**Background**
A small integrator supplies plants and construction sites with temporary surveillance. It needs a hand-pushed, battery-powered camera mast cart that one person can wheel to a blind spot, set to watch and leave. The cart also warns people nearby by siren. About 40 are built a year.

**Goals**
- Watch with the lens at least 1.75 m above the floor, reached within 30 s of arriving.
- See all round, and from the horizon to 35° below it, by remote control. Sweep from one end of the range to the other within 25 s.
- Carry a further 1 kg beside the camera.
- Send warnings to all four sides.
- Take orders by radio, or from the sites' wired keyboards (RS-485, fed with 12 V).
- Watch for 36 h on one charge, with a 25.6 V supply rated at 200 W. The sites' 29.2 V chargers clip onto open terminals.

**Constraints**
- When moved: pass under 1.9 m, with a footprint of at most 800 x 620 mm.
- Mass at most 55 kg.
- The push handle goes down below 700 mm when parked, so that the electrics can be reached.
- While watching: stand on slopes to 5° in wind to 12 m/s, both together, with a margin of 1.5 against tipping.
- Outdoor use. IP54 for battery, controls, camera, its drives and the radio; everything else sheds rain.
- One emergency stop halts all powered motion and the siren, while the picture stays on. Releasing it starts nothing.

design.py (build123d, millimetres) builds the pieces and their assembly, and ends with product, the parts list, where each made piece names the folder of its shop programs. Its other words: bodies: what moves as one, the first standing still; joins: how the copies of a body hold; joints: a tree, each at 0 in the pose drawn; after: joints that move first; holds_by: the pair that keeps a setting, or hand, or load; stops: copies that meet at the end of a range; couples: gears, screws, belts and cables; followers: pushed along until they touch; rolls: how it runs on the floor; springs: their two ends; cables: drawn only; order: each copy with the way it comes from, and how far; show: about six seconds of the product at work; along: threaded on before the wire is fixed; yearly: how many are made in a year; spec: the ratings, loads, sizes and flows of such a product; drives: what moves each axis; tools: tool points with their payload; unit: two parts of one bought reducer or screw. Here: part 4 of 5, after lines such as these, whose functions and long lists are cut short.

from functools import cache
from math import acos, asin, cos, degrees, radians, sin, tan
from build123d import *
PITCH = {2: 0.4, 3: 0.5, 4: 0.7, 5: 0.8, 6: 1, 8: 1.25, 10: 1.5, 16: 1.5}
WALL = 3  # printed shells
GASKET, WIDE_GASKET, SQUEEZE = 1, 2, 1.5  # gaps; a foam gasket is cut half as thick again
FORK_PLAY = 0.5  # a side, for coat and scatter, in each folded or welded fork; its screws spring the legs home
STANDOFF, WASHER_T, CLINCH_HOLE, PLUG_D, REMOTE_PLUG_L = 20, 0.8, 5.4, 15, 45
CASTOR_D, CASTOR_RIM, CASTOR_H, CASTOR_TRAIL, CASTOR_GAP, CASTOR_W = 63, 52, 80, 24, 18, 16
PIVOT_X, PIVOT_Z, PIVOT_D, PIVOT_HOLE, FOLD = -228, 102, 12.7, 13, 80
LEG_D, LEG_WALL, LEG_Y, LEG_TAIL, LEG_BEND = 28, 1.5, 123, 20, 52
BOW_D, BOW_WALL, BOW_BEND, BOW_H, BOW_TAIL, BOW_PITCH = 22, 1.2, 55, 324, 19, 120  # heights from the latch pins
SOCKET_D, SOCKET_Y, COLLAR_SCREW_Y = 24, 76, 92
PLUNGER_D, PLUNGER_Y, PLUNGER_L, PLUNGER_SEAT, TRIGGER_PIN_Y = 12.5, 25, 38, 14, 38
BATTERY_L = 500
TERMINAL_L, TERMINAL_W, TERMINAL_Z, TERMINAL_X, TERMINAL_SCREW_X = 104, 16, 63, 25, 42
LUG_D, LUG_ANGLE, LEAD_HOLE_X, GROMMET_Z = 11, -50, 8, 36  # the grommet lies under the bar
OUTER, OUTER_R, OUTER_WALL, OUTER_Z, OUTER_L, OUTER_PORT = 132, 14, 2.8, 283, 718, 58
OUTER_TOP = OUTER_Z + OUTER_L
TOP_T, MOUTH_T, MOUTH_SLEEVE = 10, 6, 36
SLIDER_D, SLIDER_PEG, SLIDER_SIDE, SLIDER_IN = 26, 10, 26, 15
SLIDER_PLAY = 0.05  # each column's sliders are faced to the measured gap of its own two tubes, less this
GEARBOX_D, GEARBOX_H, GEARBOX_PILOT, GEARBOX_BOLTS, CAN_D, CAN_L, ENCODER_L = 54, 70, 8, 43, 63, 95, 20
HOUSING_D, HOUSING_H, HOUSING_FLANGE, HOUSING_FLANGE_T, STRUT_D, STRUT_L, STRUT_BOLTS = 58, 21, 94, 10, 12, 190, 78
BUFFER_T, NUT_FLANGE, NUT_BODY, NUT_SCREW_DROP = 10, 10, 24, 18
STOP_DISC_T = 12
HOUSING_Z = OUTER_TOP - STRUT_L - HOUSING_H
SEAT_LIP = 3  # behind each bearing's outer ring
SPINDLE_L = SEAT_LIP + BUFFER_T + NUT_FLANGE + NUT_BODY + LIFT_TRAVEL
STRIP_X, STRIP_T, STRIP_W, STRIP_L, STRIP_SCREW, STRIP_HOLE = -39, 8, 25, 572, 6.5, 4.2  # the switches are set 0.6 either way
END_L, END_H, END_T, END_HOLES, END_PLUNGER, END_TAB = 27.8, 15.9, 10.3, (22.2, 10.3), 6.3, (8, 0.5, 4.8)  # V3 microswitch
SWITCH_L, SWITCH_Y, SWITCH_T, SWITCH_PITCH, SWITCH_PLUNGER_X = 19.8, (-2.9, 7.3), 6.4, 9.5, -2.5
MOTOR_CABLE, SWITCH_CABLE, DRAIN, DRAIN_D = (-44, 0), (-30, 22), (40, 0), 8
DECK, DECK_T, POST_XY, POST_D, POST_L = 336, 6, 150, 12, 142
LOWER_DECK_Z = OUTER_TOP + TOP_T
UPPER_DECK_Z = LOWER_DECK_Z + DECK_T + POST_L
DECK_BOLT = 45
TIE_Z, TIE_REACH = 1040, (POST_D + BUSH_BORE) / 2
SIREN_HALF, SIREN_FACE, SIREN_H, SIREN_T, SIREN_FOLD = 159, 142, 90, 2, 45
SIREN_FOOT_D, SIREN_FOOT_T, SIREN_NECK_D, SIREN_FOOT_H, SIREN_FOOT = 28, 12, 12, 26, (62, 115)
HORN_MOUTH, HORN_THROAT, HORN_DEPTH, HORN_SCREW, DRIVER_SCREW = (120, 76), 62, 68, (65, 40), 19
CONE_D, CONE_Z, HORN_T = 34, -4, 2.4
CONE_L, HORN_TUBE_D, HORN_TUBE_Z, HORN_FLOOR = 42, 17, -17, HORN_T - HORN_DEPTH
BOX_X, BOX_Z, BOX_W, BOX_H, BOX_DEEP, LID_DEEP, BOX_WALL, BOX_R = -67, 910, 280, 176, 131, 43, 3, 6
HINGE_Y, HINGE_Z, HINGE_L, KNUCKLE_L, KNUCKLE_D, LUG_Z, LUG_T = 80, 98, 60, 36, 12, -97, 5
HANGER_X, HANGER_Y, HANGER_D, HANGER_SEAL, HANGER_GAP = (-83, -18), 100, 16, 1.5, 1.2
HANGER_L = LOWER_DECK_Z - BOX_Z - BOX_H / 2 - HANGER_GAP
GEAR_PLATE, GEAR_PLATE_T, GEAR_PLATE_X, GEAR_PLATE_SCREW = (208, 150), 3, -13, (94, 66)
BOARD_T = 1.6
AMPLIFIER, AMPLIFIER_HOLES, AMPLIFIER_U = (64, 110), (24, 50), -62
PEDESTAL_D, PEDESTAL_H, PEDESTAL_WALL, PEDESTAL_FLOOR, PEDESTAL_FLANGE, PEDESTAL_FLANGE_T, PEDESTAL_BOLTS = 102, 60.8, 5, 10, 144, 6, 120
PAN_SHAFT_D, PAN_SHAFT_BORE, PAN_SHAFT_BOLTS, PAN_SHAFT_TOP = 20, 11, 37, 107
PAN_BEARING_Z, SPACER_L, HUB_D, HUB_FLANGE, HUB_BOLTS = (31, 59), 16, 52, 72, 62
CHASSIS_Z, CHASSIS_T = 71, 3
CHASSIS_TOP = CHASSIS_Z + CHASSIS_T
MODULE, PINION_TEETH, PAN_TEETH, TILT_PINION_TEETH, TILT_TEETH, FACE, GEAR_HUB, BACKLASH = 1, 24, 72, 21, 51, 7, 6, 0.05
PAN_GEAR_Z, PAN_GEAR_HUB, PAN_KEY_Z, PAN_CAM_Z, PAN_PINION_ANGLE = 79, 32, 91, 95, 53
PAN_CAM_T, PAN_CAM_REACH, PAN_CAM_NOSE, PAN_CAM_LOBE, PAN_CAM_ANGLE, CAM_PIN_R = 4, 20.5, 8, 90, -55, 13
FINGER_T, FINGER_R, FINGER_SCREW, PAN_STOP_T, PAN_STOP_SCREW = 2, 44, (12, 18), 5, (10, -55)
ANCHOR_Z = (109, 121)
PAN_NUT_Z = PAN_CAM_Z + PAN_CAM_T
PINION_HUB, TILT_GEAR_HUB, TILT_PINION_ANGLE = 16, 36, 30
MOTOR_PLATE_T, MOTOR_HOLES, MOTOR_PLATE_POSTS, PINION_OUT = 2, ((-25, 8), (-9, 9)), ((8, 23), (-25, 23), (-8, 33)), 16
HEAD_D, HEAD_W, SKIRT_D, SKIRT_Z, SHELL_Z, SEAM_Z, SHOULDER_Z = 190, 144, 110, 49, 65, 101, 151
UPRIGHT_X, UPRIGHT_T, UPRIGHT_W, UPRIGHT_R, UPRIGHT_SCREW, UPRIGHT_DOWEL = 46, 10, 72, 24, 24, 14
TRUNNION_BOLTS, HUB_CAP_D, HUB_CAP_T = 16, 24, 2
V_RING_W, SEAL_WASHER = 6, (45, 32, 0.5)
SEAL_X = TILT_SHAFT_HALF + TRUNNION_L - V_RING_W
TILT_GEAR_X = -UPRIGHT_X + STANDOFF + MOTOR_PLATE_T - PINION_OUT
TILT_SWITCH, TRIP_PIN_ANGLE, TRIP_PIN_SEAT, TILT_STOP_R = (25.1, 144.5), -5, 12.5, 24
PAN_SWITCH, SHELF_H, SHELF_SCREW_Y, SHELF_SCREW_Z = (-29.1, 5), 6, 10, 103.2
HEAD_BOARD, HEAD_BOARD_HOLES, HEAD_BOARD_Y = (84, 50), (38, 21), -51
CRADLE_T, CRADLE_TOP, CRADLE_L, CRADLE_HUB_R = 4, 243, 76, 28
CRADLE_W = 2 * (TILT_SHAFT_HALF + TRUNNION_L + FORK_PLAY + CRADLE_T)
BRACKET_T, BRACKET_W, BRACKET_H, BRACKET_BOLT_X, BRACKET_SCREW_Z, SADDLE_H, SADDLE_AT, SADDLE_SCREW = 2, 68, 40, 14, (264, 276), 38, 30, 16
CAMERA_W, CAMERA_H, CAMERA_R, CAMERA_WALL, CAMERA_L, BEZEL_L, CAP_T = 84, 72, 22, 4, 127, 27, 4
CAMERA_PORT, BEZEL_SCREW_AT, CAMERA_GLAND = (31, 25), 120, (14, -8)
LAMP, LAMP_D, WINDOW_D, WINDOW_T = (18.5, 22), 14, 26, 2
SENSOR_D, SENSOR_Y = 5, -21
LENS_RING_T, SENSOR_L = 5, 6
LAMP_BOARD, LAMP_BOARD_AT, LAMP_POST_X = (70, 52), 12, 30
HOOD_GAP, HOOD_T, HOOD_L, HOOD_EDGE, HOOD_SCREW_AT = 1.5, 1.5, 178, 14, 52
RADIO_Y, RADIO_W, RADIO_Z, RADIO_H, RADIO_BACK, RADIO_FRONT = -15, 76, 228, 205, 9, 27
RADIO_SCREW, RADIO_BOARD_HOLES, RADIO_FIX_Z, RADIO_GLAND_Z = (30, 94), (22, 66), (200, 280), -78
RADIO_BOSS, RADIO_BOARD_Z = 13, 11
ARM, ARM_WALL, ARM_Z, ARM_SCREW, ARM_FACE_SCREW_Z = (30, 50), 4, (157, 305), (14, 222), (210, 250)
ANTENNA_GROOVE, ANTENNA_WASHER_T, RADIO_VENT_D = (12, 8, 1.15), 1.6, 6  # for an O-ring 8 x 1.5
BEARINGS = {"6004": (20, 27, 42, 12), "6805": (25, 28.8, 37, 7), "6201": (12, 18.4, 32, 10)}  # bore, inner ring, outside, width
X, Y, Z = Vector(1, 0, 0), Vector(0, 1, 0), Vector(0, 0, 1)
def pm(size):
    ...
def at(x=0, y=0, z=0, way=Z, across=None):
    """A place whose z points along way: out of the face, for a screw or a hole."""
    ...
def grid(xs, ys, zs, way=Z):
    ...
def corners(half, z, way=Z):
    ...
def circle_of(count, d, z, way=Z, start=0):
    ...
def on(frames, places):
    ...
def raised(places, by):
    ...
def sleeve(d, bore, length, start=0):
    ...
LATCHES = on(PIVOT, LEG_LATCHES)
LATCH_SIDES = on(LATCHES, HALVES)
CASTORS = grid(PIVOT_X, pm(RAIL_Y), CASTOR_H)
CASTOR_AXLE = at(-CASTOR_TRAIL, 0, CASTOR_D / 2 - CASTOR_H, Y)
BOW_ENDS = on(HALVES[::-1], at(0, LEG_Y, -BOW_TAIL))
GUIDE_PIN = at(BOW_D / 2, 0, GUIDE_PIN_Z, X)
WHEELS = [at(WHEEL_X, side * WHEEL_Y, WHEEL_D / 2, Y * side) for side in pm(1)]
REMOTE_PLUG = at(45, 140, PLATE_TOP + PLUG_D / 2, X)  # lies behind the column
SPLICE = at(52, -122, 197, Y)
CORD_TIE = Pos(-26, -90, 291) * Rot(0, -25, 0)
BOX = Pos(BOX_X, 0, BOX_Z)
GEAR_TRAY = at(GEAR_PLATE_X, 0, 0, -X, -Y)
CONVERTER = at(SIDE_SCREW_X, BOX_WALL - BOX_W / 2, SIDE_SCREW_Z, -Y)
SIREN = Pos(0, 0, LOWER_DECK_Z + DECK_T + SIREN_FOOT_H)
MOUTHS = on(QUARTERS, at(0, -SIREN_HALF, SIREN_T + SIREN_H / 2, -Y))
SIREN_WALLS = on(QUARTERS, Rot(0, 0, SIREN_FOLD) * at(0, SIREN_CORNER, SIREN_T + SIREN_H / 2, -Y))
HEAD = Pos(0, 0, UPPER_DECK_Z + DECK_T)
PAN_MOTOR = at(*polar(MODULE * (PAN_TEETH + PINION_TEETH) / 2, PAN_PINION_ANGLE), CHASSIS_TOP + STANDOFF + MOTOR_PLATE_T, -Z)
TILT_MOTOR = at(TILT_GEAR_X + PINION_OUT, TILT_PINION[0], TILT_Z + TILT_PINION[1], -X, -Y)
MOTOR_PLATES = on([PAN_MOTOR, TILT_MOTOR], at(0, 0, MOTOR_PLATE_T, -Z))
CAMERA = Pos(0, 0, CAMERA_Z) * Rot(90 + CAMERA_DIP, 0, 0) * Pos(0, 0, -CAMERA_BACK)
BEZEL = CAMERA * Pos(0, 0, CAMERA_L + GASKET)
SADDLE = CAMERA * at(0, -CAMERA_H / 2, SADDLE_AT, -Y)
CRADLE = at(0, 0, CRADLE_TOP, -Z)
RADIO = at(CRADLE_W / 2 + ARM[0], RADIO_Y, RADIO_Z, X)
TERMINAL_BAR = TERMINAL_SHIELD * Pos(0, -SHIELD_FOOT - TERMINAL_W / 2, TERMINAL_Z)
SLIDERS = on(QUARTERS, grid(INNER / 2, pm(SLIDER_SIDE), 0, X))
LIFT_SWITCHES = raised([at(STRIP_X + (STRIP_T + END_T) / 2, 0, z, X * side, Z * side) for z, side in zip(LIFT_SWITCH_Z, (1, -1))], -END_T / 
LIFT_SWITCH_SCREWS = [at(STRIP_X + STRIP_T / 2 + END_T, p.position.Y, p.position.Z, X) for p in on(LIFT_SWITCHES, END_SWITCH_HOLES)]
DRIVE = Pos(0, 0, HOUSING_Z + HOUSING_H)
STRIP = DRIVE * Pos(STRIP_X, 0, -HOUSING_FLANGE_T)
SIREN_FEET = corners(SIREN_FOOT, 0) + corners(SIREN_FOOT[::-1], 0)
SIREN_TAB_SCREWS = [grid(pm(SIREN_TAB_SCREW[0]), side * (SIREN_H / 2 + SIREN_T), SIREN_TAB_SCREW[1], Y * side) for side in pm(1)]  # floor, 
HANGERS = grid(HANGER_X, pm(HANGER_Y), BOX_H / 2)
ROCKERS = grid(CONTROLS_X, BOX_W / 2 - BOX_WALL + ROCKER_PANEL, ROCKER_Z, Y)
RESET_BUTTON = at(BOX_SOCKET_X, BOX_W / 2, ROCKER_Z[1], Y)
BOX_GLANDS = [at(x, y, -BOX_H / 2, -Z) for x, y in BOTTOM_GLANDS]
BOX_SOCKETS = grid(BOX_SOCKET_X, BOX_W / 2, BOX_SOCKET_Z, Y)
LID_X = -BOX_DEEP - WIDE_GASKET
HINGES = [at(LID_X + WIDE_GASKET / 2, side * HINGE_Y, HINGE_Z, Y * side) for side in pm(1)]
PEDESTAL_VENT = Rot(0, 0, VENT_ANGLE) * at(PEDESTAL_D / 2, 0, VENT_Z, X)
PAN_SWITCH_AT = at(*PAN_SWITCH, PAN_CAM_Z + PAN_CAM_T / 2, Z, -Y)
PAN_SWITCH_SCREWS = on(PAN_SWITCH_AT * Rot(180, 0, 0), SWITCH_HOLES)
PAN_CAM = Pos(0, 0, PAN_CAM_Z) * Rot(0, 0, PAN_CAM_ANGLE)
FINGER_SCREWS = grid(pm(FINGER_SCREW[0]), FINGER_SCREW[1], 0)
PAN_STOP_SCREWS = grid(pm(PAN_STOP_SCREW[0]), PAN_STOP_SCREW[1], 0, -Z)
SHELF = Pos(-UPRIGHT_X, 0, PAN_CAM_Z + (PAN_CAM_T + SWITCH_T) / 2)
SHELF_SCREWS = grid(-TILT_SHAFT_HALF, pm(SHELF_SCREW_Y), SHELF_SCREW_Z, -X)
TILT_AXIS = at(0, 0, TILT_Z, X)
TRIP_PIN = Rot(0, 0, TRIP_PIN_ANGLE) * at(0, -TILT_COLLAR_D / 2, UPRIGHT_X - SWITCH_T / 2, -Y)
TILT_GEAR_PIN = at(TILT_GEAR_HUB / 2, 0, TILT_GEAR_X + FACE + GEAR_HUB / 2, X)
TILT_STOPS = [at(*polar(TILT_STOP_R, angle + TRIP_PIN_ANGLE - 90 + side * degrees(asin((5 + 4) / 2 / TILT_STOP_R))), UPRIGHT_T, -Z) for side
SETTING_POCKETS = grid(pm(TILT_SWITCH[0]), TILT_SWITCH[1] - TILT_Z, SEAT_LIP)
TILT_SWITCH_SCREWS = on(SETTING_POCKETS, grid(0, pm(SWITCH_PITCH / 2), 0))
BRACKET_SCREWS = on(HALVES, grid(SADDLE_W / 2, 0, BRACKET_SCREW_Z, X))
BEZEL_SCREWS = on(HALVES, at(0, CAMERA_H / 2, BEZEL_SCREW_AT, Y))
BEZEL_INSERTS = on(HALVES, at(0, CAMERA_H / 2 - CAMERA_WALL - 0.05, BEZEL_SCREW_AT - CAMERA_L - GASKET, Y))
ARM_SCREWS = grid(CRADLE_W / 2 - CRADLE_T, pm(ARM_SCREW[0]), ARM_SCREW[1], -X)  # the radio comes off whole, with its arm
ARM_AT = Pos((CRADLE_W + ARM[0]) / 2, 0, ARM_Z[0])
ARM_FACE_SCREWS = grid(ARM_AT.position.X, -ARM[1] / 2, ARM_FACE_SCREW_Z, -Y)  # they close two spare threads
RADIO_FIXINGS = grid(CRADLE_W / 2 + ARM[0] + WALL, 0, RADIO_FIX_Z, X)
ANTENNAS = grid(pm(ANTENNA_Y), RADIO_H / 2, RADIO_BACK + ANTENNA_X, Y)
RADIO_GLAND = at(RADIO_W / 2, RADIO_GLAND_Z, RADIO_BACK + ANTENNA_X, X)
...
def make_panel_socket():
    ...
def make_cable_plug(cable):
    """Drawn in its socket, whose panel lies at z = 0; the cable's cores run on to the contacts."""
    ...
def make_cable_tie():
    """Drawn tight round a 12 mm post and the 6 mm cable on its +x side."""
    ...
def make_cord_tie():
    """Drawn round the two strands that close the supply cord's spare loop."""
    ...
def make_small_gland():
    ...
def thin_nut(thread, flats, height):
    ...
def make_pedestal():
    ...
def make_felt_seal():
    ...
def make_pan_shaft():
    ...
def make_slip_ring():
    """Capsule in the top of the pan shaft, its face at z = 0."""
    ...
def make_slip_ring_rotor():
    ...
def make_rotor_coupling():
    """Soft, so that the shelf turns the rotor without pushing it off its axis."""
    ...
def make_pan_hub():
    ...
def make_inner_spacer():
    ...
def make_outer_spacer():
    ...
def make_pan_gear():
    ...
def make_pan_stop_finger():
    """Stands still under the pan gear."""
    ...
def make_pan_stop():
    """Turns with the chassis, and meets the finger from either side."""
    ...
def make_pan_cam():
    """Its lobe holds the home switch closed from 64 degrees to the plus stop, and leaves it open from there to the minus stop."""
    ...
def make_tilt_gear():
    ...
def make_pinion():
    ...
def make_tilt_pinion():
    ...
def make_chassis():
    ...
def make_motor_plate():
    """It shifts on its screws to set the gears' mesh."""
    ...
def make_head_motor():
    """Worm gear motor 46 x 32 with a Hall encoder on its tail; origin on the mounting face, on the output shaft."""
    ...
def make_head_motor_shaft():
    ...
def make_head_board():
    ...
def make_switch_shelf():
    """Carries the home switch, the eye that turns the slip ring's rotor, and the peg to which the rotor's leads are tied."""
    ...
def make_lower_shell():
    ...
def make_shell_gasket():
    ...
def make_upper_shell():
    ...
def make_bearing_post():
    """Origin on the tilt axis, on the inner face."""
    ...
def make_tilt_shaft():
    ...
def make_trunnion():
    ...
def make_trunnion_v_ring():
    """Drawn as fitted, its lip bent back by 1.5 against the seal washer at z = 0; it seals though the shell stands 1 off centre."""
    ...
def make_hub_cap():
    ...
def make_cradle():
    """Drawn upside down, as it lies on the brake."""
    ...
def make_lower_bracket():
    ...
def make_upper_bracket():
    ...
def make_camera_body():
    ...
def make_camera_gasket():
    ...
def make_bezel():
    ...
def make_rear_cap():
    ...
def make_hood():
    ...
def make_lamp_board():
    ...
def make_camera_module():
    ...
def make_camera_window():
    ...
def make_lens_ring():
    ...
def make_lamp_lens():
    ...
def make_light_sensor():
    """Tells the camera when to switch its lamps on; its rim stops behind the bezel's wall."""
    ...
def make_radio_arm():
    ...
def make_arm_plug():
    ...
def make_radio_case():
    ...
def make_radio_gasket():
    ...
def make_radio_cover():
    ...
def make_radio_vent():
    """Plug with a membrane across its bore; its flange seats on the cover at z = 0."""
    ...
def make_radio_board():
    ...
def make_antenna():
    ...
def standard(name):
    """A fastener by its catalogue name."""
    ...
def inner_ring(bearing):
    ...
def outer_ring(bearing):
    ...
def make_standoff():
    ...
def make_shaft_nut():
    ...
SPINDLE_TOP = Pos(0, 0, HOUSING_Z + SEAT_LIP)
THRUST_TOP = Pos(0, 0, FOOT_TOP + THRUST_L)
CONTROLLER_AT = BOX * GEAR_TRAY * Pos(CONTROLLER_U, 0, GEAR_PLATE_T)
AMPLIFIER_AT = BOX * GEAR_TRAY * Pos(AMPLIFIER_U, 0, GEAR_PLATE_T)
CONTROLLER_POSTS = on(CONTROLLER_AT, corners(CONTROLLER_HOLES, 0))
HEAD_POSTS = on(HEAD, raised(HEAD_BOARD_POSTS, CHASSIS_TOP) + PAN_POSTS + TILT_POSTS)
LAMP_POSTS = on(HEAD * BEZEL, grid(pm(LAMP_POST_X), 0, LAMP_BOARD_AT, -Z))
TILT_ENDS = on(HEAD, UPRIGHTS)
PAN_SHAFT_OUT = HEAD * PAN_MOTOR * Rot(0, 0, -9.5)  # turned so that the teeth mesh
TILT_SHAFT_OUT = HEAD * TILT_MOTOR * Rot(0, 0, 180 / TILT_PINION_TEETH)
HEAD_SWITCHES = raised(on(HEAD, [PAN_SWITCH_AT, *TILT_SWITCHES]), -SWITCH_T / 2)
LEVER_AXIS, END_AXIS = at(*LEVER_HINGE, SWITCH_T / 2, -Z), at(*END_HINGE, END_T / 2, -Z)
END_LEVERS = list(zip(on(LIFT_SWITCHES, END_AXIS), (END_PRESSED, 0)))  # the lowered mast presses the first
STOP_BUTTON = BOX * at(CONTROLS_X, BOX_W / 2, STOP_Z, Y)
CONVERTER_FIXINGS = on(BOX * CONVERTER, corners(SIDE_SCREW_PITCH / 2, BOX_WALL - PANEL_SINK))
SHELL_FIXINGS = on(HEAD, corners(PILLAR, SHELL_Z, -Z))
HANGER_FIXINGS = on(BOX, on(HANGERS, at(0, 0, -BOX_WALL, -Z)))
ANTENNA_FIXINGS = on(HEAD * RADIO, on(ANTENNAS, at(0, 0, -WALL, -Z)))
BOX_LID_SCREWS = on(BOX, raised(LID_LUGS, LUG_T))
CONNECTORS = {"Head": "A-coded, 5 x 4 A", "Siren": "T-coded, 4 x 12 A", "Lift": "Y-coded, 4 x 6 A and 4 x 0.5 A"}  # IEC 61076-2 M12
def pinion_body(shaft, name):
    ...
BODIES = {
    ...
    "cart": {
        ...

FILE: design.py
        "Buffer": raised(THRUST_TOP, NUT_FLANGE),
        "Remote plug": [REMOTE_PLUG],
        "Remote plug cap": raised(REMOTE_PLUG, REMOTE_PLUG_L),
        "Splice sleeve": [SPLICE],
        "Cord tie": [CORD_TIE],
    },
    **{f"{side} wheel": {"Wheel centre": [p], "Wheel tyre": [p]} for side, p in zip(("near", "far"), WHEELS)},
    **{f"{side} castor": {"Castor fork": [p]} for side, p in zip(("near", "far"), CASTORS)},
    **{f"{side} castor wheels": {"Castor wheels": [p * CASTOR_AXLE], "Castor tyre": on(p * CASTOR_AXLE, grid(0, 0, pm((CASTOR_GAP + CASTOR_W) / 2)))} for side, p in zip(("near", "far"), CASTORS)},
    "handle": {
        "Handle leg": grid(PIVOT_X, (LEG_Y, -LEG_Y), 0),
        "Leg plug": grid(PIVOT_X, (LEG_Y, -LEG_Y), PIVOT_Z - LEG_TAIL, -Z),
        "Crossbar": LATCHES,
        "Upper collar": on(LATCH_SIDES[:2], at(0, LEG_Y)),
        "Lower collar": on(LATCH_SIDES[2:], at(0, LEG_Y)),
        "Collar screw": on(LATCHES, grid(1.5 - SOCKET_D / 2, pm(COLLAR_SCREW_Y), 0, -X)),
        "Latch spring": on(LATCHES, at(0, -PLUNGER_Y, 0, Y)),
    },
    **{f"latch {k + 1}": {
        "Latch plunger": [p * at(0, PLUNGER_Y, 0, Y)],
        "Bow pin" if k < 2 else "Fold pin": [p * at(0, PLUNGER_Y + PLUNGER_L - PLUNGER_SEAT, 0, Y)],
        "Trigger": [p * at(0, TRIGGER_PIN_Y)],
        "Trigger pin": [p * at(-SOCKET_D / 2, TRIGGER_PIN_Y, 0, X)],
    } for k, p in enumerate(LATCH_SIDES)},
    "bow": {"Handle bow": LATCHES[:1], "Handle grip": LATCHES[:1], "Bow guide": on(LATCHES[0], BOW_ENDS), "Bow guide pin": on(LATCHES[0], on(BOW_ENDS, raised(GUIDE_PIN, -BOW_D)))},
    "mast": {
        "Outer tube": [at(0, 0, OUTER_Z)],
        "Column collar": [at(0, 0, OUTER_Z)],
        "Lower slider": on(Pos(0, 0, OUTER_Z + SLIDER_IN), raised(SLIDERS, SLIDER_PLAY)),
        "Outer tube screw": corners(OUTER_PORT, OUTER_Z - MOUTH_T, -Z) + corners(OUTER_PORT, LOWER_DECK_Z),
        "Top plate": [at(0, 0, OUTER_TOP)],
        "Lift motor": [DRIVE],
        "Drive strut": on(DRIVE, circle_of(3, STRUT_BOLTS, 0)),
        "Strut screw": on(DRIVE, circle_of(3, STRUT_BOLTS, -HOUSING_FLANGE_T, -Z)) + circle_of(3, STRUT_BOLTS, LOWER_DECK_Z),
        "Bearing housing": [at(0, 0, HOUSING_Z)],
        "Housing screw": circle_of(3, GEARBOX_BOLTS, HOUSING_Z, -Z),
        "Spindle bearing outer ring": [SPINDLE_TOP],
        "Switch rail": [STRIP],
        "Switch rail screw": on(STRIP, grid(0, pm(STRIP_SCREW), HOUSING_FLANGE_T)),
        "End switch": LIFT_SWITCHES,
        "Switch screw": LIFT_SWITCH_SCREWS,
        "Lock nut M3": on(LIFT_SWITCH_SCREWS, at(0, 0, -END_T - STRIP_T, -Z)),
        "Lower deck": [at(0, 0, LOWER_DECK_Z)],
        "Deck screw": corners(DECK_BOLT, LOWER_DECK_Z + DECK_T),
        "Post": corners(POST_XY, LOWER_DECK_Z + DECK_T),
        "Post screw": corners(POST_XY, LOWER_DECK_Z, -Z) + corners(POST_XY, UPPER_DECK_Z + DECK_T),
        "Upper deck": [at(0, 0, UPPER_DECK_Z)],
        "Elbow gland": [at(*MOTOR_CABLE, LOWER_DECK_Z + DECK_T)],
        "Cable bush": [SIREN * at(way=-Z), at(0, 0, UPPER_DECK_Z, -Z)],
        "Siren foot": on(SIREN, raised(SIREN_FEET, -SIREN_FOOT_H)),

        "Siren foot screw": on(SIREN, raised(SIREN_FEET, SIREN_T)),
        "Siren floor": [SIREN],
        "Siren housing": on(SIREN, SIREN_WALLS),
        "Siren lid": raised(SIREN, SIREN_T + SIREN_H),
        "Siren screw": on(SIREN, [p for screws in SIREN_TAB_SCREWS for p in on(SIREN_WALLS, screws)]),
        "Horn": on(SIREN, MOUTHS),
        "Horn reflector": on(SIREN, MOUTHS),
        "Horn screw": on(SIREN, on(MOUTHS, corners(HORN_SCREW, HORN_T))),
        "Nose ring": on(SIREN, raised(MOUTHS, CONE_Z - 0.5)),
        "Horn driver": on(SIREN, raised(MOUTHS, -HORN_DEPTH)),
        "Driver screw": on(SIREN, on(MOUTHS, corners(DRIVER_SCREW, HORN_FLOOR))),
        "Control box": [BOX],
        "Hinge pin": on(BOX, raised(HINGES, -HINGE_L / 2)),
        "Box hanger": on(BOX, raised(HANGERS, HANGER_GAP)),
        "Hanger seal": on(BOX, HANGERS),
        "Hanger washer": HANGER_FIXINGS,
        "Box roof screw": raised(HANGER_FIXINGS, 1),
        "Hanger screw": on(BOX, raised(HANGERS, HANGER_GAP + HANGER_L + DECK_T)),
        "Box gland": on(BOX, BOX_GLANDS),
        "Box gland nut": on(BOX, on(BOX_GLANDS + BOX_SOCKETS, at(0, 0, -BOX_WALL, -Z))),
        **{f"{unit} {half}": [BOX * p] for unit, p in zip(CONNECTORS, BOX_SOCKETS) for half in ("socket", "plug")},
        "Stop button": [STOP_BUTTON],
        "Stop button head": [STOP_BUTTON],
        "Stop button nut": raised(STOP_BUTTON, 2 - BOX_WALL),
        "Stop button contacts": [STOP_BUTTON],
        "Lift rocker switch": [BOX * ROCKERS[0]],
        "Main switch": [BOX * ROCKERS[1]],
        "Reset button": [BOX * RESET_BUTTON],
        "Reset button nut": [BOX * RESET_BUTTON * at(0, 0, -BOX_WALL, -Z)],
        "Converter": [BOX * CONVERTER],
        "Sealing washer": CONVERTER_FIXINGS,
        "Converter screw": raised(CONVERTER_FIXINGS, WASHER_T),
        "Mounting plate": [BOX * GEAR_TRAY],
        "Mounting plate screw": on(BOX * GEAR_TRAY, corners(GEAR_PLATE_SCREW, GEAR_PLATE_T)),
        "Amplifier": [AMPLIFIER_AT],
        "Standoff": CONTROLLER_POSTS,
        "Controller board": raised(CONTROLLER_AT, STANDOFF),
        "Screw M3": raised(CONTROLLER_POSTS, STANDOFF + BOARD_T) + on(AMPLIFIER_AT, corners(AMPLIFIER_HOLES, 2)),
        "Pedestal": [HEAD],
        "Vent screw": [HEAD * PEDESTAL_VENT],
        "Pedestal bolt": on(HEAD, circle_of(4, PEDESTAL_BOLTS, -DECK_T, -Z)),
        "Dome nut": on(HEAD, circle_of(4, PEDESTAL_BOLTS, PEDESTAL_FLANGE_T)),
        "Felt seal": raised(HEAD, PEDESTAL_H),
        "Pan shaft": [HEAD],
        "Pan shaft screw": on(HEAD, circle_of(4, PAN_SHAFT_BOLTS, 0, -Z)),
        "Pan bearing inner ring": on(HEAD, grid(0, 0, PAN_BEARING_Z)),
        "Inner spacer": raised(HEAD, PAN_BEARING_Z[1] - SPACER_L),
        "Pan gear": raised(HEAD, PAN_GEAR_Z),
        "Pan gear screw": [HEAD * at(PAN_GEAR_HUB / 2, 0, PAN_KEY_Z, X)],
        "Pan stop finger": raised(HEAD, PAN_GEAR_Z - FINGER_T),
        "Stop finger screw": on(HEAD, raised(FINGER_SCREWS, PAN_GEAR_Z + FACE)),
        "Pan cam": [HEAD * PAN_CAM],
        "Cam pin": [HEAD * PAN_CAM * Pos(CAM_PIN_R, 0, -4.5)],
        "Slip ring": raised(HEAD, PAN_SHAFT_TOP),
        "Cable tie": [Pos(-POST_XY, POST_XY, TIE_Z) * Rot(0, 0, 45)],
        "Shaft nut": raised(HEAD, PAN_NUT_Z),
    },
    "box lid": {"Box lid": [BOX], "Box gasket": [BOX * at(LID_X, 0, 0, X)]},
    **{f"lid screw {k}": {"Box lid screw": [p]} for k, p in enumerate(BOX_LID_SCREWS, 1)},
    "spindle": {
        "Spindle": [SPINDLE_TOP],
        "Spindle bearing inner ring": [SPINDLE_TOP],
        "Spindle lock nut": raised(SPINDLE_TOP, BEARINGS["6201"][3]),
        "Lift motor output": [DRIVE],
        "Stop disc": raised(SPINDLE_TOP, -SPINDLE_L - STOP_DISC_T),
        "Stop disc pin": [SPINDLE_TOP * at(-12, 0, -SPINDLE_L - STOP_DISC_T / 2, X)],
    },
    "pan": {
        "Pan hub": [HEAD],
        "Pan bearing outer ring": on(HEAD, grid(0, 0, PAN_BEARING_Z)),
        "Outer spacer": raised(HEAD, PAN_BEARING_Z[1] - SPACER_L),
        "Chassis": raised(HEAD, CHASSIS_Z),
        "Hub screw": on(HEAD, circle_of(4, HUB_BOLTS, CHASSIS_TOP)),
        "Bearing post": TILT_ENDS,
        "Post dowel": on(HEAD, corners((UPRIGHT_X + UPRIGHT_T / 2, UPRIGHT_DOWEL), CHASSIS_Z - 2)),
        "Tilt stop pin": on(TILT_ENDS[1], TILT_STOPS),
        "Bearing post screw": on(HEAD, corners((UPRIGHT_X + UPRIGHT_T / 2, UPRIGHT_SCREW), CHASSIS_Z, -Z)),
        "Tilt bearing outer ring": raised(TILT_ENDS, SEAT_LIP),
        "Standoff": HEAD_POSTS,
        "Motor plate": on(HEAD, MOTOR_PLATES),
        "Pan motor": [HEAD * PAN_MOTOR],
        "Tilt motor": [HEAD * TILT_MOTOR],
        "Head board": [HEAD * at(0, HEAD_BOARD_Y, CHASSIS_TOP + STANDOFF)],
        "Screw M3": raised(HEAD_POSTS[:4], STANDOFF + BOARD_T) + raised(HEAD_POSTS[4:], STANDOFF + MOTOR_PLATE_T) + on(HEAD, on([PAN_MOTOR, TILT_MOTOR], grid(*MOTOR_HOLES, MOTOR_PLATE_T))),
        "Switch shelf": [HEAD * SHELF],
        "Slip ring rotor": raised(HEAD, PAN_SHAFT_TOP),
        "Rotor coupling": raised(HEAD, ANCHOR_Z[0]),
        "Cable tie": [HEAD * Pos(-TIE_REACH, 0, ANCHOR_Z[1] - 3.5)],
        "Pan stop": raised(HEAD, CHASSIS_TOP),
        "Pan stop screw": on(HEAD * Pos(0, 0, CHASSIS_Z), PAN_STOP_SCREWS),
        "Shelf screw": on(HEAD, SHELF_SCREWS),
        "Limit switch": HEAD_SWITCHES,
        "Switch terminals": HEAD_SWITCHES,
        "Pan switch screw": on(HEAD, PAN_SWITCH_SCREWS),
        "Switch nut plate": raised(HEAD * PAN_SWITCH_AT, SWITCH_T / 2 + SHELF_H) + on(TILT_ENDS[1], on(SETTING_POCKETS, at(0, 0, -SEAT_LIP - SWITCH_T, -Z, Y))),
        "Tilt switch screw": on(TILT_ENDS[1], TILT_SWITCH_SCREWS),
        "Lower shell": [HEAD],
        "Shell gasket": raised(HEAD, SEAM_Z - SQUEEZE * WIDE_GASKET),
        "Upper shell": [HEAD],
        "Seal washer": raised(TILT_ENDS, SEAL_X - SEAL_WASHER[2] - UPRIGHT_X),
        "Sealing washer": SHELL_FIXINGS,
        "Shell screw": raised(SHELL_FIXINGS, WASHER_T),
        "Small gland": [HEAD * SHELL_GLAND],
        "Small gland nut": [HEAD * SHELL_GLAND * at(0, 0, -WALL, -Z)],
    },
    "pan pinion": {"Pan motor shaft": [PAN_SHAFT_OUT], **pinion_body(PAN_SHAFT_OUT, "Pinion")},
    "tilt pinion": {"Tilt motor shaft": [TILT_SHAFT_OUT], **pinion_body(TILT_SHAFT_OUT, "Tilt pinion")},
    "tilt": {
        "Tilt shaft": [HEAD * TILT_AXIS],
        "Tilt bearing inner ring": raised(TILT_ENDS, SEAT_LIP),
        "Tilt gear": raised(HEAD * TILT_AXIS, TILT_GEAR_X),
        "Tilt gear pin": raised(HEAD * TILT_AXIS * TILT_GEAR_PIN, -TILT_GEAR_HUB),
        "Trip pin": raised(HEAD * TILT_AXIS * TRIP_PIN, -TRIP_PIN_SEAT),
        "Trunnion": raised(TILT_ENDS, UPRIGHT_T),
        "Trunnion V-ring": raised(TILT_ENDS, SEAL_X - UPRIGHT_X),
        "Cradle": [HEAD * CRADLE],
        "Hub cap": raised(TILT_ENDS, CRADLE_W / 2 - UPRIGHT_X),
        "Trunnion screw": on(TILT_ENDS, circle_of(4, TRUNNION_BOLTS, CRADLE_W / 2 - UPRIGHT_X + HUB_CAP_T, start=45)),
        "Lower bracket": raised(HEAD, CRADLE_TOP),
        "Cradle bolt": on(HEAD, grid(pm(BRACKET_BOLT_X), 0, CRADLE_TOP + BRACKET_T)),
        "Bracket bolt": on(HEAD, BRACKET_SCREWS),
        "Lock nut M5": on(HEAD, grid(pm(BRACKET_BOLT_X), 0, CRADLE_TOP - CRADLE_T, -Z) + on(BRACKET_SCREWS, at(0, 0, -2 * BRACKET_T - FORK_PLAY, -Z))),
        "Upper bracket": [HEAD * SADDLE],
        "Camera screw": on(HEAD * SADDLE, grid(0, pm(SADDLE_SCREW), BRACKET_T)),
        "Camera body": [HEAD * CAMERA],
        "Camera gasket": on(HEAD * CAMERA, grid(0, 0, (-SQUEEZE * GASKET, CAMERA_L))),
        "Bezel": [HEAD * BEZEL],
        "Bezel screw": on(HEAD * CAMERA, BEZEL_SCREWS),
        "Camera window": raised(HEAD * BEZEL, BEZEL_L - WINDOW_T),
        "Lens ring": raised(HEAD * BEZEL, BEZEL_L - WINDOW_T - LENS_RING_T),
        "Lamp lens": on(HEAD * BEZEL, corners(LAMP, BEZEL_L)),
        "Light sensor": [HEAD * BEZEL * at(0, SENSOR_Y, BEZEL_L)],
        "Insert M3": raised(LAMP_POSTS, -BOARD_T) + on(HEAD * BEZEL, BEZEL_INSERTS),
        "Lamp board": raised(HEAD * BEZEL, LAMP_BOARD_AT),
        "Standoff": LAMP_POSTS,
        "Camera module": raised(HEAD * BEZEL, LAMP_BOARD_AT - STANDOFF - BOARD_T),
        "Screw M3": raised(LAMP_POSTS, STANDOFF + BOARD_T),
        "Rear cap": [HEAD * CAMERA],
        "Rear cap screw": on(HEAD * CAMERA, corners(CAMERA_PORT, -GASKET - CAP_T, -Z)),
        "Hood": [HEAD * CAMERA],
        "Hood screw": [HEAD * CAMERA * at(0, CAMERA_H / 2 + HOOD_GAP + HOOD_T, HOOD_SCREW_AT, Y)],
        "Small gland": on(HEAD * CAMERA, CAP_GLANDS) + [HEAD * RADIO * RADIO_GLAND],
        "Small gland nut": on(HEAD * CAMERA, on(CAP_GLANDS, at(0, 0, -CAP_T, -Z))) + [HEAD * RADIO * RADIO_GLAND * at(0, 0, -WALL, -Z)],
        "Radio arm": [HEAD * ARM_AT],
        "Arm plug": on(HEAD * ARM_AT, [at(way=-Z), at(0, 0, ARM_Z[1] - ARM_Z[0])]),
        "Sealing washer": on(HEAD, RADIO_FIXINGS),
        "Radio arm screw": on(HEAD, ARM_SCREWS + raised(RADIO_FIXINGS, WASHER_T) + ARM_FACE_SCREWS),
        "Radio case": [HEAD * RADIO],
        "Radio board": raised(HEAD * RADIO, RADIO_BOARD_Z),
        "Radio board screw": on(HEAD * RADIO, corners(RADIO_BOARD_HOLES, RADIO_BOARD_Z + BOARD_T)),
        "Radio gasket": raised(HEAD * RADIO, RADIO_BACK),
        "Radio cover": [HEAD * RADIO],
        "Radio vent": [HEAD * RADIO * RADIO_VENT],
        "Radio cover screw": on(HEAD * RADIO, corners(RADIO_SCREW, RADIO_BACK + WALL)),
        "Antenna": on(HEAD * RADIO, ANTENNAS),
        "Antenna O-ring": on(HEAD * RADIO, raised(ANTENNAS, ANTENNA_GROOVE[2] / 2)),
        "Antenna washer": ANTENNA_FIXINGS,
        "Antenna nut": raised(ANTENNA_FIXINGS, ANTENNA_WASHER_T),
    },
    **{f"end switch lever {k}": {"End switch lever": [axis * Rot(0, 0, pressed) * END_AXIS.inverse()]} for k, (axis, pressed) in enumerate(END_LEVERS, 1)},
    **{f"switch lever {k}": {"Switch lever": [p]} for k, p in enumerate(HEAD_SWITCHES, 1)},
}
PLACES, MEMBERS = {}, {body: [] for body in BODIES}
for body, held in BODIES.items():
    for name, places in held.items():
        for place in places:
            PLACES.setdefault(name, []).append(place)
            MEMBERS[body].append(f"{name}-{len(PLACES[name])}")

FASTENERS = {name: kind for kind, names in {
    "ISO7380 M3x6": ["Screw M3"],
    "ISO7380 M3x10": ["Stop finger screw"],
    "ISO7380 M3x12": ["Rear cap screw"],
    "ISO7380 M3x25": ["Switch screw"],
    "ISO7380 M4x6": ["Battery lid screw"],
    "ISO7380 M4x8": ["Hub screw", "Pan stop screw", "Camera screw", "Radio arm screw", "Converter screw", "Hood screw", "Driver screw"],
    "ISO7380 M4x10": ["Bearing post screw"],
    "ISO7380 M5x8": ["Cell screw", "Vent screw"],
    "ISO7380 M5x10": ["Box roof screw"],
    "ISO7380 M5x12": ["Platform screw", "Box lid screw"],
    "ISO7380 M5x45": ["Cheek bolt"],
    "ISO7380 M6x16": ["Post screw", "Rail screw"],
    "ISO7380 M6x18": ["Pedestal bolt"],
    "ISO7380 M8x16": ["Deck screw"],
    "ISO7380 M8x20": ["Plate bolt"],
    "ISO7380 M8x55": ["Wheel bolt"],
    "ISO4762 M2x12": ["Tilt switch screw"],
    "ISO4762 M2x16": ["Pan switch screw"],
    "ISO4762 M4x6": ["Spindle nut screw"],
    "ISO4762 M4x8": ["Pan gear screw"],
    "ISO4762 M4x25": ["Trunnion screw"],
    "ISO4762 M5x10": ["Terminal screw"],
    "ISO4762 M5x16": ["Bracket bolt"],
    "ISO4762 M5x25": ["Cradle bolt"],
    "ISO4762 M5x35": ["Siren foot screw"],
    "ISO4762 M6x40": ["Thrust tube bolt"],
    "ISO10642 M3x8": ["Bezel screw"],
    "ISO10642 M4x20": ["Switch rail screw"],
    "ISO10642 M5x12": ["Hanger screw"],
    "ISO10642 M5x20": ["Spigot screw", "Strut screw", "Pan shaft screw"],
    "ISO10642 M5x25": ["Outer tube screw"],
    "ISO10642 M5x30": ["Housing screw"],
    "ISO10642 M8x25": ["Foot screw"],
    "ISO4026 M3x5": ["Pinion set screw"],
    "TAPPING 2.9x6.5": ["Collar screw"],
    "TAPPING 2.9x9.5": ["Radio board screw", "Radio cover screw"],
    "TAPPING 2.9x19": ["Shelf screw"],
    "TAPPING 3.5x9.5": ["Siren screw", "Horn screw"],
    "TAPPING 3.5x13": ["Mounting plate screw"],
    "TAPPING 3.5x16": ["Terminal bar screw"],
    "TAPPING 3.5x19": ["Shell screw"],
    "TAPPING 4.2x13": ["Cheek screw"],
    "ISO10511 M3": ["Lock nut M3"],
    "ISO10511 M5": ["Lock nut M5"],
    "ISO10511 M6": ["Lock nut M6"],
    "ISO10511 M8": ["Lock nut M8"],
    "DIN1587 M6": ["Dome nut"],
    "INSERT M3x4": ["Insert M3"],
    "INSERT M5x8": ["Insert M5"],
    "ISO7089 M6": ["Antenna washer"],
    "NYLON M4": ["Sealing washer"],
    "CLINCH M4": ["Battery lid nut"],
    "STUD M5x12": ["Short battery stud"],
    "STUD M5x20": ["Battery stud"],
    "ISO2338 3x8": ["Cam pin"],
    "ISO2338 4x16": ["Post dowel", "Tilt stop pin"],
    "ISO2338 4x24": ["Trigger pin"],
    "ISO2338 5x30": ["Trip pin"],
    "ISO2338 6x70": ["Bow pin"],
    "ORING 8x1.5": ["Antenna O-ring"],
    "ORING 18x4": ["Nose ring"],
}.items() for name in names}


def copies(name, piece=None):
    piece = piece or standard(FASTENERS[name])
    return [place * piece for place in PLACES[name]]


if __name__ == "__main__":
    assembly = Compound(children=[
        *copies("Rail", make_rail()),  # Rail
        *copies("Rail nut bar", make_rail_nut_bar()),  # Rail nut bar
        *copies("Rail plug", make_rail_plug()),  # Rail plug
        *copies("Bearer", make_bearer()),  # Bearer
        *copies("Axle beam", make_axle_beam()),  # Axle beam
        *copies("Fork leg", make_fork_leg()),  # Fork leg
        *copies("Platform", make_platform()),  # Platform
        *copies("Platform screw"),  # Platform screw
        *copies("Wheel sleeve", make_wheel_sleeve()),  # Wheel sleeve
        *copies("Wheel bolt"),  # Wheel bolt
        *copies("Lock nut M8"),  # Lock nut M8
        *copies("Near corner block", make_near_corner_block()),  # Near corner block
        *copies("Far corner block", make_far_corner_block()),  # Far corner block
        *copies("Cheek", make_cheek()),  # Cheek
        *copies("Cheek bolt"),  # Cheek bolt
        *copies("Cheek screw"),  # Cheek screw
        *copies("Rail screw"),  # Rail screw
        *copies("Lock nut M5"),  # Lock nut M5
        *copies("Castor post", make_castor_post()),  # Castor post
        *copies("Latch plate", make_latch_plate()),  # Latch plate
        *copies("Handle stop", make_handle_stop()),  # Handle stop
        *copies("Castor stem", make_castor_stem()),  # Castor stem
        *copies("Handle axle", make_handle_axle()),  # Handle axle
        *copies("Cross tube", make_cross_tube()),  # Cross tube
        *copies("Base plate", make_base_plate()),  # Base plate
        *copies("Plate bolt"),  # Plate bolt
        *copies("Battery tray", make_battery_tray()),  # Battery tray
        *copies("Battery stud"),  # Battery stud
        *copies("Short battery stud"),  # Short battery stud
        *copies("Battery lid nut"),  # Battery lid nut
        *copies("Battery liner", make_battery_liner()),  # Battery liner
        *copies("Corner seal", make_corner_seal()),  # Corner seal
        *copies("Terminal cover", make_terminal_cover()),  # Terminal cover
        *copies("Cell divider", make_cell_divider()),  # Cell divider
        *copies("Battery gasket", make_battery_gasket()),  # Battery gasket
        *copies("Cell frame", make_cell_frame()),  # Cell frame
        *copies("Cell cushion", make_cell_cushion()),  # Cell cushion
        *copies("Cell", make_cell()),  # Cell
        *copies("Busbar", make_busbar()),  # Busbar
        *copies("Cable lug", make_cable_lug()),  # Cable lug
        *copies("Cell screw"),  # Cell screw
        *copies("Cell pad", make_cell_pad()),  # Cell pad
        *copies("Battery manager", make_battery_manager()),  # Battery manager
        *copies("Fuse holder", make_fuse_holder()),  # Fuse holder
        *copies("Grommet", make_grommet()),  # Grommet
        *copies("Terminal shield", make_terminal_shield()),  # Terminal shield
        *copies("Terminal bar", make_terminal_bar()),  # Terminal bar
        *copies("Terminal bar screw"),  # Terminal bar screw
        *copies("Insert M5"),  # Insert M5
        *copies("Terminal screw"),  # Terminal screw
        *copies("Terminal flap", make_terminal_flap()),  # Terminal flap
        *copies("Battery lid", make_battery_lid()),  # Battery lid
        *copies("Battery lid screw"),  # Battery lid screw
        *copies("Rating plate", make_rating_plate()),  # Rating plate
        *copies("Foot flange", make_foot_flange()),  # Foot flange
        *copies("Foot screw"),  # Foot screw
        *copies("Inner tube", make_inner_tube()),  # Inner tube
        *copies("Upper slider", make_upper_slider()),  # Upper slider
        *copies("Trip cam", make_trip_cam()),  # Trip cam
        *copies("Foot spigot", make_foot_spigot()),  # Foot spigot
        *copies("Spigot screw"),  # Spigot screw
        *copies("Thrust tube", make_thrust_tube()),  # Thrust tube
        *copies("Thrust tube bolt"),  # Thrust tube bolt
        *copies("Lock nut M6"),  # Lock nut M6
        *copies("Spindle nut", make_spindle_nut()),  # Spindle nut
        *copies("Spindle nut screw"),  # Spindle nut screw
        *copies("Buffer", make_buffer()),  # Buffer
        *copies("Remote plug", make_remote_plug()),  # Remote plug
        *copies("Remote plug cap", make_remote_plug_cap()),  # Remote plug cap
        *copies("Splice sleeve", make_splice_sleeve()),  # Splice sleeve
        *copies("Cord tie", make_cord_tie()),  # Cord tie
        *copies("Wheel centre", make_wheel_centre()),  # Wheel centre
        *copies("Wheel tyre", make_wheel_tyre()),  # Wheel tyre
        *copies("Castor fork", make_castor_fork()),  # Castor fork
        *copies("Castor wheels", make_castor_wheels()),  # Castor wheels
        *copies("Castor tyre", make_castor_tyre()),  # Castor tyre
        *copies("Handle leg", make_handle_leg()),  # Handle leg
        *copies("Leg plug", make_leg_plug()),  # Leg plug
        *copies("Crossbar", make_crossbar()),  # Crossbar
        *copies("Upper collar", make_upper_collar()),  # Upper collar
        *copies("Lower collar", make_lower_collar()),  # Lower collar
        *copies("Collar screw"),  # Collar screw
        *copies("Latch spring", make_latch_spring()),  # Latch spring
        *copies("Latch plunger", make_latch_plunger()),  # Latch plunger
        *copies("Bow pin"),  # Bow pin
        *copies("Trigger", make_trigger()),  # Trigger
        *copies("Trigger pin"),  # Trigger pin
        *copies("Fold pin", standard("ISO8734 6x100")),  # Fold pin
        *copies("Handle bow", make_handle_bow()),  # Handle bow
        *copies("Handle grip", make_handle_grip()),  # Handle grip
        *copies("Bow guide", make_bow_guide()),  # Bow guide
        *copies("Bow guide pin", standard("ISO8752 3x22")),  # Bow guide pin
        *copies("Outer tube", make_outer_tube()),  # Outer tube
        *copies("Column collar", make_column_collar()),  # Column collar
        *copies("Lower slider", make_lower_slider()),  # Lower slider
        *copies("Outer tube screw"),  # Outer tube screw
        *copies("Top plate", make_top_plate()),  # Top plate
        *copies("Lift motor", make_lift_motor()),  # Lift motor
        *copies("Drive strut", make_drive_strut()),  # Drive strut
        *copies("Strut screw"),  # Strut screw
        *copies("Bearing housing", make_bearing_housing()),  # Bearing housing
        *copies("Housing screw"),  # Housing screw
        *copies("Spindle bearing outer ring", outer_ring("6201")),  # Spindle bearing outer ring
        *copies("Switch rail", make_switch_rail()),  # Switch rail
        *copies("Switch rail screw"),  # Switch rail screw
        *copies("End switch", make_end_switch()),  # End switch
        *copies("End switch lever", make_end_switch_lever()),  # End switch lever
        *copies("Lock nut M3"),  # Lock nut M3
        *copies("Limit switch", make_limit_switch()),  # Limit switch
        *copies("Switch terminals", make_switch_terminals()),  # Switch terminals
        *copies("Switch screw"),  # Switch screw
        *copies("Switch nut plate", make_switch_nut_plate()),  # Switch nut plate
        *copies("Lower deck", make_lower_deck()),  # Lower deck
        *copies("Deck screw"),  # Deck screw
        *copies("Post", make_post()),  # Post
        *copies("Post screw"),  # Post screw
        *copies("Upper deck", make_upper_deck()),  # Upper deck
        *copies("Cable bush", make_cable_bush()),  # Cable bush
        *copies("Elbow gland", make_elbow_gland()),  # Elbow gland
        *copies("Cable tie", make_cable_tie()),  # Cable tie
        *copies("Siren foot", make_siren_foot()),  # Siren foot
        *copies("Siren foot screw"),  # Siren foot screw
        *copies("Siren floor", make_siren_floor()),  # Siren floor
        *copies("Siren housing", make_siren_housing()),  # Siren housing
        *copies("Siren lid", make_siren_lid()),  # Siren lid
        *copies("Siren screw"),  # Siren screw
        *copies("Horn", make_horn()),  # Horn
        *copies("Horn reflector", make_horn_reflector()),  # Horn reflector
        *copies("Horn screw"),  # Horn screw
        *copies("Nose ring"),  # Nose ring
        *copies("Horn driver", make_horn_driver()),  # Horn driver
        *copies("Driver screw"),  # Driver screw
        *copies("Control box", make_control_box()),  # Control box
        *copies("Hinge pin", standard("PIN 4x60")),  # Hinge pin
        *copies("Box hanger", make_box_hanger()),  # Box hanger
        *copies("Hanger seal", sleeve(HANGER_D, 5, HANGER_SEAL)),  # Hanger seal
        *copies("Hanger washer", sleeve(15, 5.3, 1)),  # Hanger washer
        *copies("Box roof screw"),  # Box roof screw
        *copies("Hanger screw"),  # Hanger screw
        *copies("Box gland", make_box_gland()),  # Box gland
        *copies("Box gland nut", thin_nut(16, 22, 4)),  # Box gland nut
        *copies("Head socket", make_panel_socket()),  # Head socket
        *copies("Head plug", make_cable_plug(6)),  # Head plug
        *copies("Siren socket", make_panel_socket()),  # Siren socket
        *copies("Siren plug", make_cable_plug(6)),  # Siren plug
        *copies("Lift socket", make_panel_socket()),  # Lift socket
        *copies("Lift plug", make_cable_plug(8)),  # Lift plug
        *copies("Stop button", make_stop_button()),  # Stop button
        *copies("Stop button head", make_stop_button_head()),  # Stop button head
        *copies("Stop button nut", make_stop_button_nut()),  # Stop button nut
        *copies("Stop button contacts", make_stop_button_contacts()),  # Stop button contacts
        *copies("Lift rocker switch", make_rocker_switch()),  # Lift rocker switch
        *copies("Main switch", make_rocker_switch()),  # Main switch
        *copies("Reset button", make_reset_button()),  # Reset button
        *copies("Reset button nut", thin_nut(16, 18, 3)),  # Reset button nut
        *copies("Converter", make_converter()),  # Converter
        *copies("Sealing washer"),  # Sealing washer
        *copies("Converter screw"),  # Converter screw
        *copies("Mounting plate", make_mounting_plate()),  # Mounting plate
        *copies("Mounting plate screw"),  # Mounting plate screw
        *copies("Amplifier", make_amplifier()),  # Amplifier
        *copies("Standoff", make_standoff()),  # Standoff
        *copies("Controller board", make_controller_board()),  # Controller board
        *copies("Screw M3"),  # Screw M3
        *copies("Pedestal", make_pedestal()),  # Pedestal
        *copies("Vent screw"),  # Vent screw
        *copies("Pedestal bolt"),  # Pedestal bolt
        *copies("Dome nut"),  # Dome nut
        *copies("Felt seal", make_felt_seal()),  # Felt seal
        *copies("Pan shaft", make_pan_shaft()),  # Pan shaft
        *copies("Pan shaft screw"),  # Pan shaft screw
        *copies("Pan bearing inner ring", inner_ring("6004")),  # Pan bearing inner ring

        *copies("Inner spacer", make_inner_spacer()),  # Inner spacer
        *copies("Pan gear", make_pan_gear()),  # Pan gear
        *copies("Pan gear screw"),  # Pan gear screw
        *copies("Pan cam", make_pan_cam()),  # Pan cam
        *copies("Cam pin"),  # Cam pin
        *copies("Pan stop finger", make_pan_stop_finger()),  # Pan stop finger
        *copies("Stop finger screw"),  # Stop finger screw
        *copies("Pan stop", make_pan_stop()),  # Pan stop
        *copies("Pan stop screw"),  # Pan stop screw
        *copies("Slip ring", make_slip_ring()),  # Slip ring
        *copies("Slip ring rotor", make_slip_ring_rotor()),  # Slip ring rotor
        *copies("Rotor coupling", make_rotor_coupling()),  # Rotor coupling
        *copies("Shaft nut", make_shaft_nut()),  # Shaft nut
        *copies("Box lid", make_box_lid()),  # Box lid
        *copies("Box gasket", make_box_gasket()),  # Box gasket
        *copies("Box lid screw"),  # Box lid screw
        *copies("Spindle", make_spindle()),  # Spindle
        *copies("Spindle bearing inner ring", inner_ring("6201")),  # Spindle bearing inner ring
        *copies("Spindle lock nut", thin_nut(12, 18, 6)),  # Spindle lock nut
        *copies("Lift motor output", make_lift_motor_output()),  # Lift motor output
        *copies("Stop disc", make_stop_disc()),  # Stop disc
        *copies("Stop disc pin", standard("ISO8752 4x24")),  # Stop disc pin
        *copies("Pan hub", make_pan_hub()),  # Pan hub
        *copies("Pan bearing outer ring", outer_ring("6004")),  # Pan bearing outer ring
        *copies("Outer spacer", make_outer_spacer()),  # Outer spacer
        *copies("Chassis", make_chassis()),  # Chassis
        *copies("Hub screw"),  # Hub screw
        *copies("Bearing post", make_bearing_post()),  # Bearing post
        *copies("Bearing post screw"),  # Bearing post screw
        *copies("Post dowel"),  # Post dowel
        *copies("Tilt stop pin"),  # Tilt stop pin
        *copies("Tilt bearing outer ring", outer_ring("6805")),  # Tilt bearing outer ring
        *copies("Motor plate", make_motor_plate()),  # Motor plate
        *copies("Pan motor", make_head_motor()),  # Pan motor
        *copies("Tilt motor", make_head_motor()),  # Tilt motor
        *copies("Head board", make_head_board()),  # Head board
        *copies("Switch shelf", make_switch_shelf()),  # Switch shelf
        *copies("Shelf screw"),  # Shelf screw
        *copies("Pan switch screw"),  # Pan switch screw
        *copies("Tilt switch screw"),  # Tilt switch screw
        *copies("Lower shell", make_lower_shell()),  # Lower shell
        *copies("Shell gasket", make_shell_gasket()),  # Shell gasket
        *copies("Upper shell", make_upper_shell()),  # Upper shell
        *copies("Shell screw"),  # Shell screw
        *copies("Small gland", make_small_gland()),  # Small gland
        *copies("Small gland nut", thin_nut(10, 13, 3)),  # Small gland nut
        *copies("Pan motor shaft", make_head_motor_shaft()),  # Pan motor shaft
        *copies("Pinion", make_pinion()),  # Pinion
        *copies("Tilt pinion", make_tilt_pinion()),  # Tilt pinion
        *copies("Pinion set screw"),  # Pinion set screw
        *copies("Tilt motor shaft", make_head_motor_shaft()),  # Tilt motor shaft
        *copies("Tilt shaft", make_tilt_shaft()),  # Tilt shaft
        *copies("Tilt bearing inner ring", inner_ring("6805")),  # Tilt bearing inner ring
        *copies("Tilt gear", make_tilt_gear()),  # Tilt gear
        *copies("Tilt gear pin", standard("ISO8752 3x36")),  # Tilt gear pin
        *copies("Trip pin"),  # Trip pin
        *copies("Trunnion", make_trunnion()),  # Trunnion
        *copies("Trunnion V-ring", make_trunnion_v_ring()),  # Trunnion V-ring
        *copies("Seal washer", sleeve(*SEAL_WASHER)),  # Seal washer
        *copies("Cradle", make_cradle()),  # Cradle
        *copies("Hub cap", make_hub_cap()),  # Hub cap
        *copies("Trunnion screw"),  # Trunnion screw
        *copies("Lower bracket", make_lower_bracket()),  # Lower bracket
        *copies("Cradle bolt"),  # Cradle bolt
        *copies("Bracket bolt"),  # Bracket bolt
        *copies("Upper bracket", make_upper_bracket()),  # Upper bracket
        *copies("Camera screw"),  # Camera screw
        *copies("Camera body", make_camera_body()),  # Camera body
        *copies("Camera gasket", make_camera_gasket()),  # Camera gasket
        *copies("Bezel", make_bezel()),  # Bezel
        *copies("Bezel screw"),  # Bezel screw
        *copies("Camera window", make_camera_window()),  # Camera window
        *copies("Lens ring", make_lens_ring()),  # Lens ring
        *copies("Lamp lens", make_lamp_lens()),  # Lamp lens
        *copies("Light sensor", make_light_sensor()),  # Light sensor
        *copies("Insert M3"),  # Insert M3
        *copies("Lamp board", make_lamp_board()),  # Lamp board
        *copies("Camera module", make_camera_module()),  # Camera module
        *copies("Rear cap", make_rear_cap()),  # Rear cap
        *copies("Rear cap screw"),  # Rear cap screw
        *copies("Hood", make_hood()),  # Hood
        *copies("Hood screw"),  # Hood screw
        *copies("Radio arm", make_radio_arm()),  # Radio arm
        *copies("Arm plug", make_arm_plug()),  # Arm plug
        *copies("Radio arm screw"),  # Radio arm screw
        *copies("Radio case", make_radio_case()),  # Radio case
        *copies("Radio board", make_radio_board()),  # Radio board
        *copies("Radio board screw"),  # Radio board screw
        *copies("Radio gasket", make_radio_gasket()),  # Radio gasket
        *copies("Radio cover", make_radio_cover()),  # Radio cover
        *copies("Radio vent", make_radio_vent()),  # Radio vent
        *copies("Radio cover screw"),  # Radio cover screw
        *copies("Antenna", make_antenna()),  # Antenna
        *copies("Antenna O-ring"),  # Antenna O-ring
        *copies("Antenna washer"),  # Antenna washer
        *copies("Antenna nut", thin_nut(6.35, 8, 2)),  # Antenna nut
        *copies("Switch lever", make_switch_lever()),  # Switch lever
    ])


# ---------------------------------------------------------------- product
STEEL, SHEET_STEEL, STAINLESS, BRASS = "mild steel S235", "steel DC01", "stainless steel 303", "brass C360"
ALU, SHEET_ALU, PROFILE_ALU, NYLON, ACETAL = "aluminium 6061-T6", "aluminium 5052-H32", "aluminium 6063-T6", "PA12", "acetal (POM)"
BLACK, WHITE, IVORY, PALE, ORANGE, YELLOW = "#262626 paint", "#f6f6f4 paint", "#eeeadb paint", "#d8ddd0 plastic", "#f29a38 paint", "#efb23c paint"
DYED, SILVER = "#262626 plastic", "aluminium"


def every(name, *numbers):
    return [f"{name}-{k}" for k in numbers or range(1, len(PLACES[name]) + 1)]


def some(name, first, last):
    return every(name, *range(first, last + 1))


def made(material, finish, *names):
    return {name: {"folder": name.lower().replace(" ", "_"), "material": material, "finish": finish} for name in names}


def bought(title, material, finish, grams, **more):
    return {"bought": title, "material": material, "finish": finish, "grams": grams, **more}


def spot(place, x=0, y=0, z=0):
    return [round(v, 3) for v in (place * Pos(x, y, z)).position]


def heading(place, way=Z):
    return [round(v, 6) for v in (place * Pos(way)).position - place.position]


def threads(d, depth, places, male=False, pitch=None):
    return [{"male": male, "d": d, "pitch": pitch or PITCH[d], "from": spot(p), "to": spot(p, z=-depth)} for p in on(Pos(), places)]


def joined(kind, these, those):
    return [[a, those[k * len(those) // len(these)], kind] for k, a in enumerate(these)]


def hinge(name, base, place, **more):
    return {"name": name, "type": "hinge", "on": base, "moves": name, "at": spot(place), "axis": heading(place), **more}


def put(names, way=None, travel=60):
    names = [names] if isinstance(names, str) else names
    return [{"put": names, **({"from": list(way), "travel": travel} if way else {})}]


def drive_in(names, travel=30, via=None):
    """Fasteners go in along their own axes; via is a move that brings them there in a narrow place."""
    ways = {}
    for copy in names:
        name, _, k = copy.rpartition("-")
        ways.setdefault(tuple(heading(PLACES[name][int(k) - 1])), []).append(copy)
    if via:
        return [{"put": group, "path": [list(Vector(way) * travel), list(via)]} for way, group in ways.items()]
    return [step for way, group in ways.items() for step in put(group, way, travel)]


def aside(name, *steps):
    return [{"group": name, "steps": sum(steps, [])}]


def lead(d, finish, *runs):
    """A cable through runs of (body, frame, point, point, ...)."""
    way = [(body, Vector(spot(frame, *p))) for body, frame, *points in runs for p in points]
    legs = [b[1] - a[1] for a, b in zip(way, way[1:])]
    return {"d": d, "finish": finish, "through": [[body, list(p), list((a + b).normalized())] for (body, p), a, b in zip(way, legs[:1] + legs, legs + legs[-1:])]}


def through_bar(side):
    """A lead's way out by the battery's grommet and up through the terminal bar to its screw."""
    x, y, wall = side * LEAD_HOLE_X, TERMINAL_BAR.position.Y, -BATTERY_L / 2
    return [(side * 2.5, wall + 6, GROMMET_Z), (side * 2.5, wall - 2, GROMMET_Z), (x, y, TERMINAL_Z - TERMINAL_W), (x, y, TERMINAL_Z - 8), (x, y, TERMINAL_Z),
            (x + side * 6, y, TERMINAL_Z + 5), (side * (TERMINAL_X - 4), y, TERMINAL_Z + 1)]


WHEEL = "solid wheel 100 x 30, rubber on nylon, plain bearing with axle sleeve for M8, 70 kg"
CASTOR = "twin-wheel swivel castor 63 with brake, M10 stem, 50 kg"
LIFT_MOTOR = "planetary gear motor 24 V 65 W, can 63 x 95, 20:1, 150 rpm, 2.25 N m, square socket output, Hall encoder, wrap-spring brake, suppressed"
LEAD_SCREW = "lead screw Tr16x8 P4 with collar, machined ends and bronze nut, greased"
PAN_UNIT = "worm gear motor 12 V 10 rpm, 1 N m, 46 x 32, shaft 6 mm, Hall encoder, suppressed"
TILT_UNIT = "worm gear motor 12 V 3 rpm, 1.5 N m, 46 x 32, shaft 6 mm, Hall encoder, suppressed"
SWITCH = "subminiature microswitch with lever, 20 x 10, 5 A, solder"
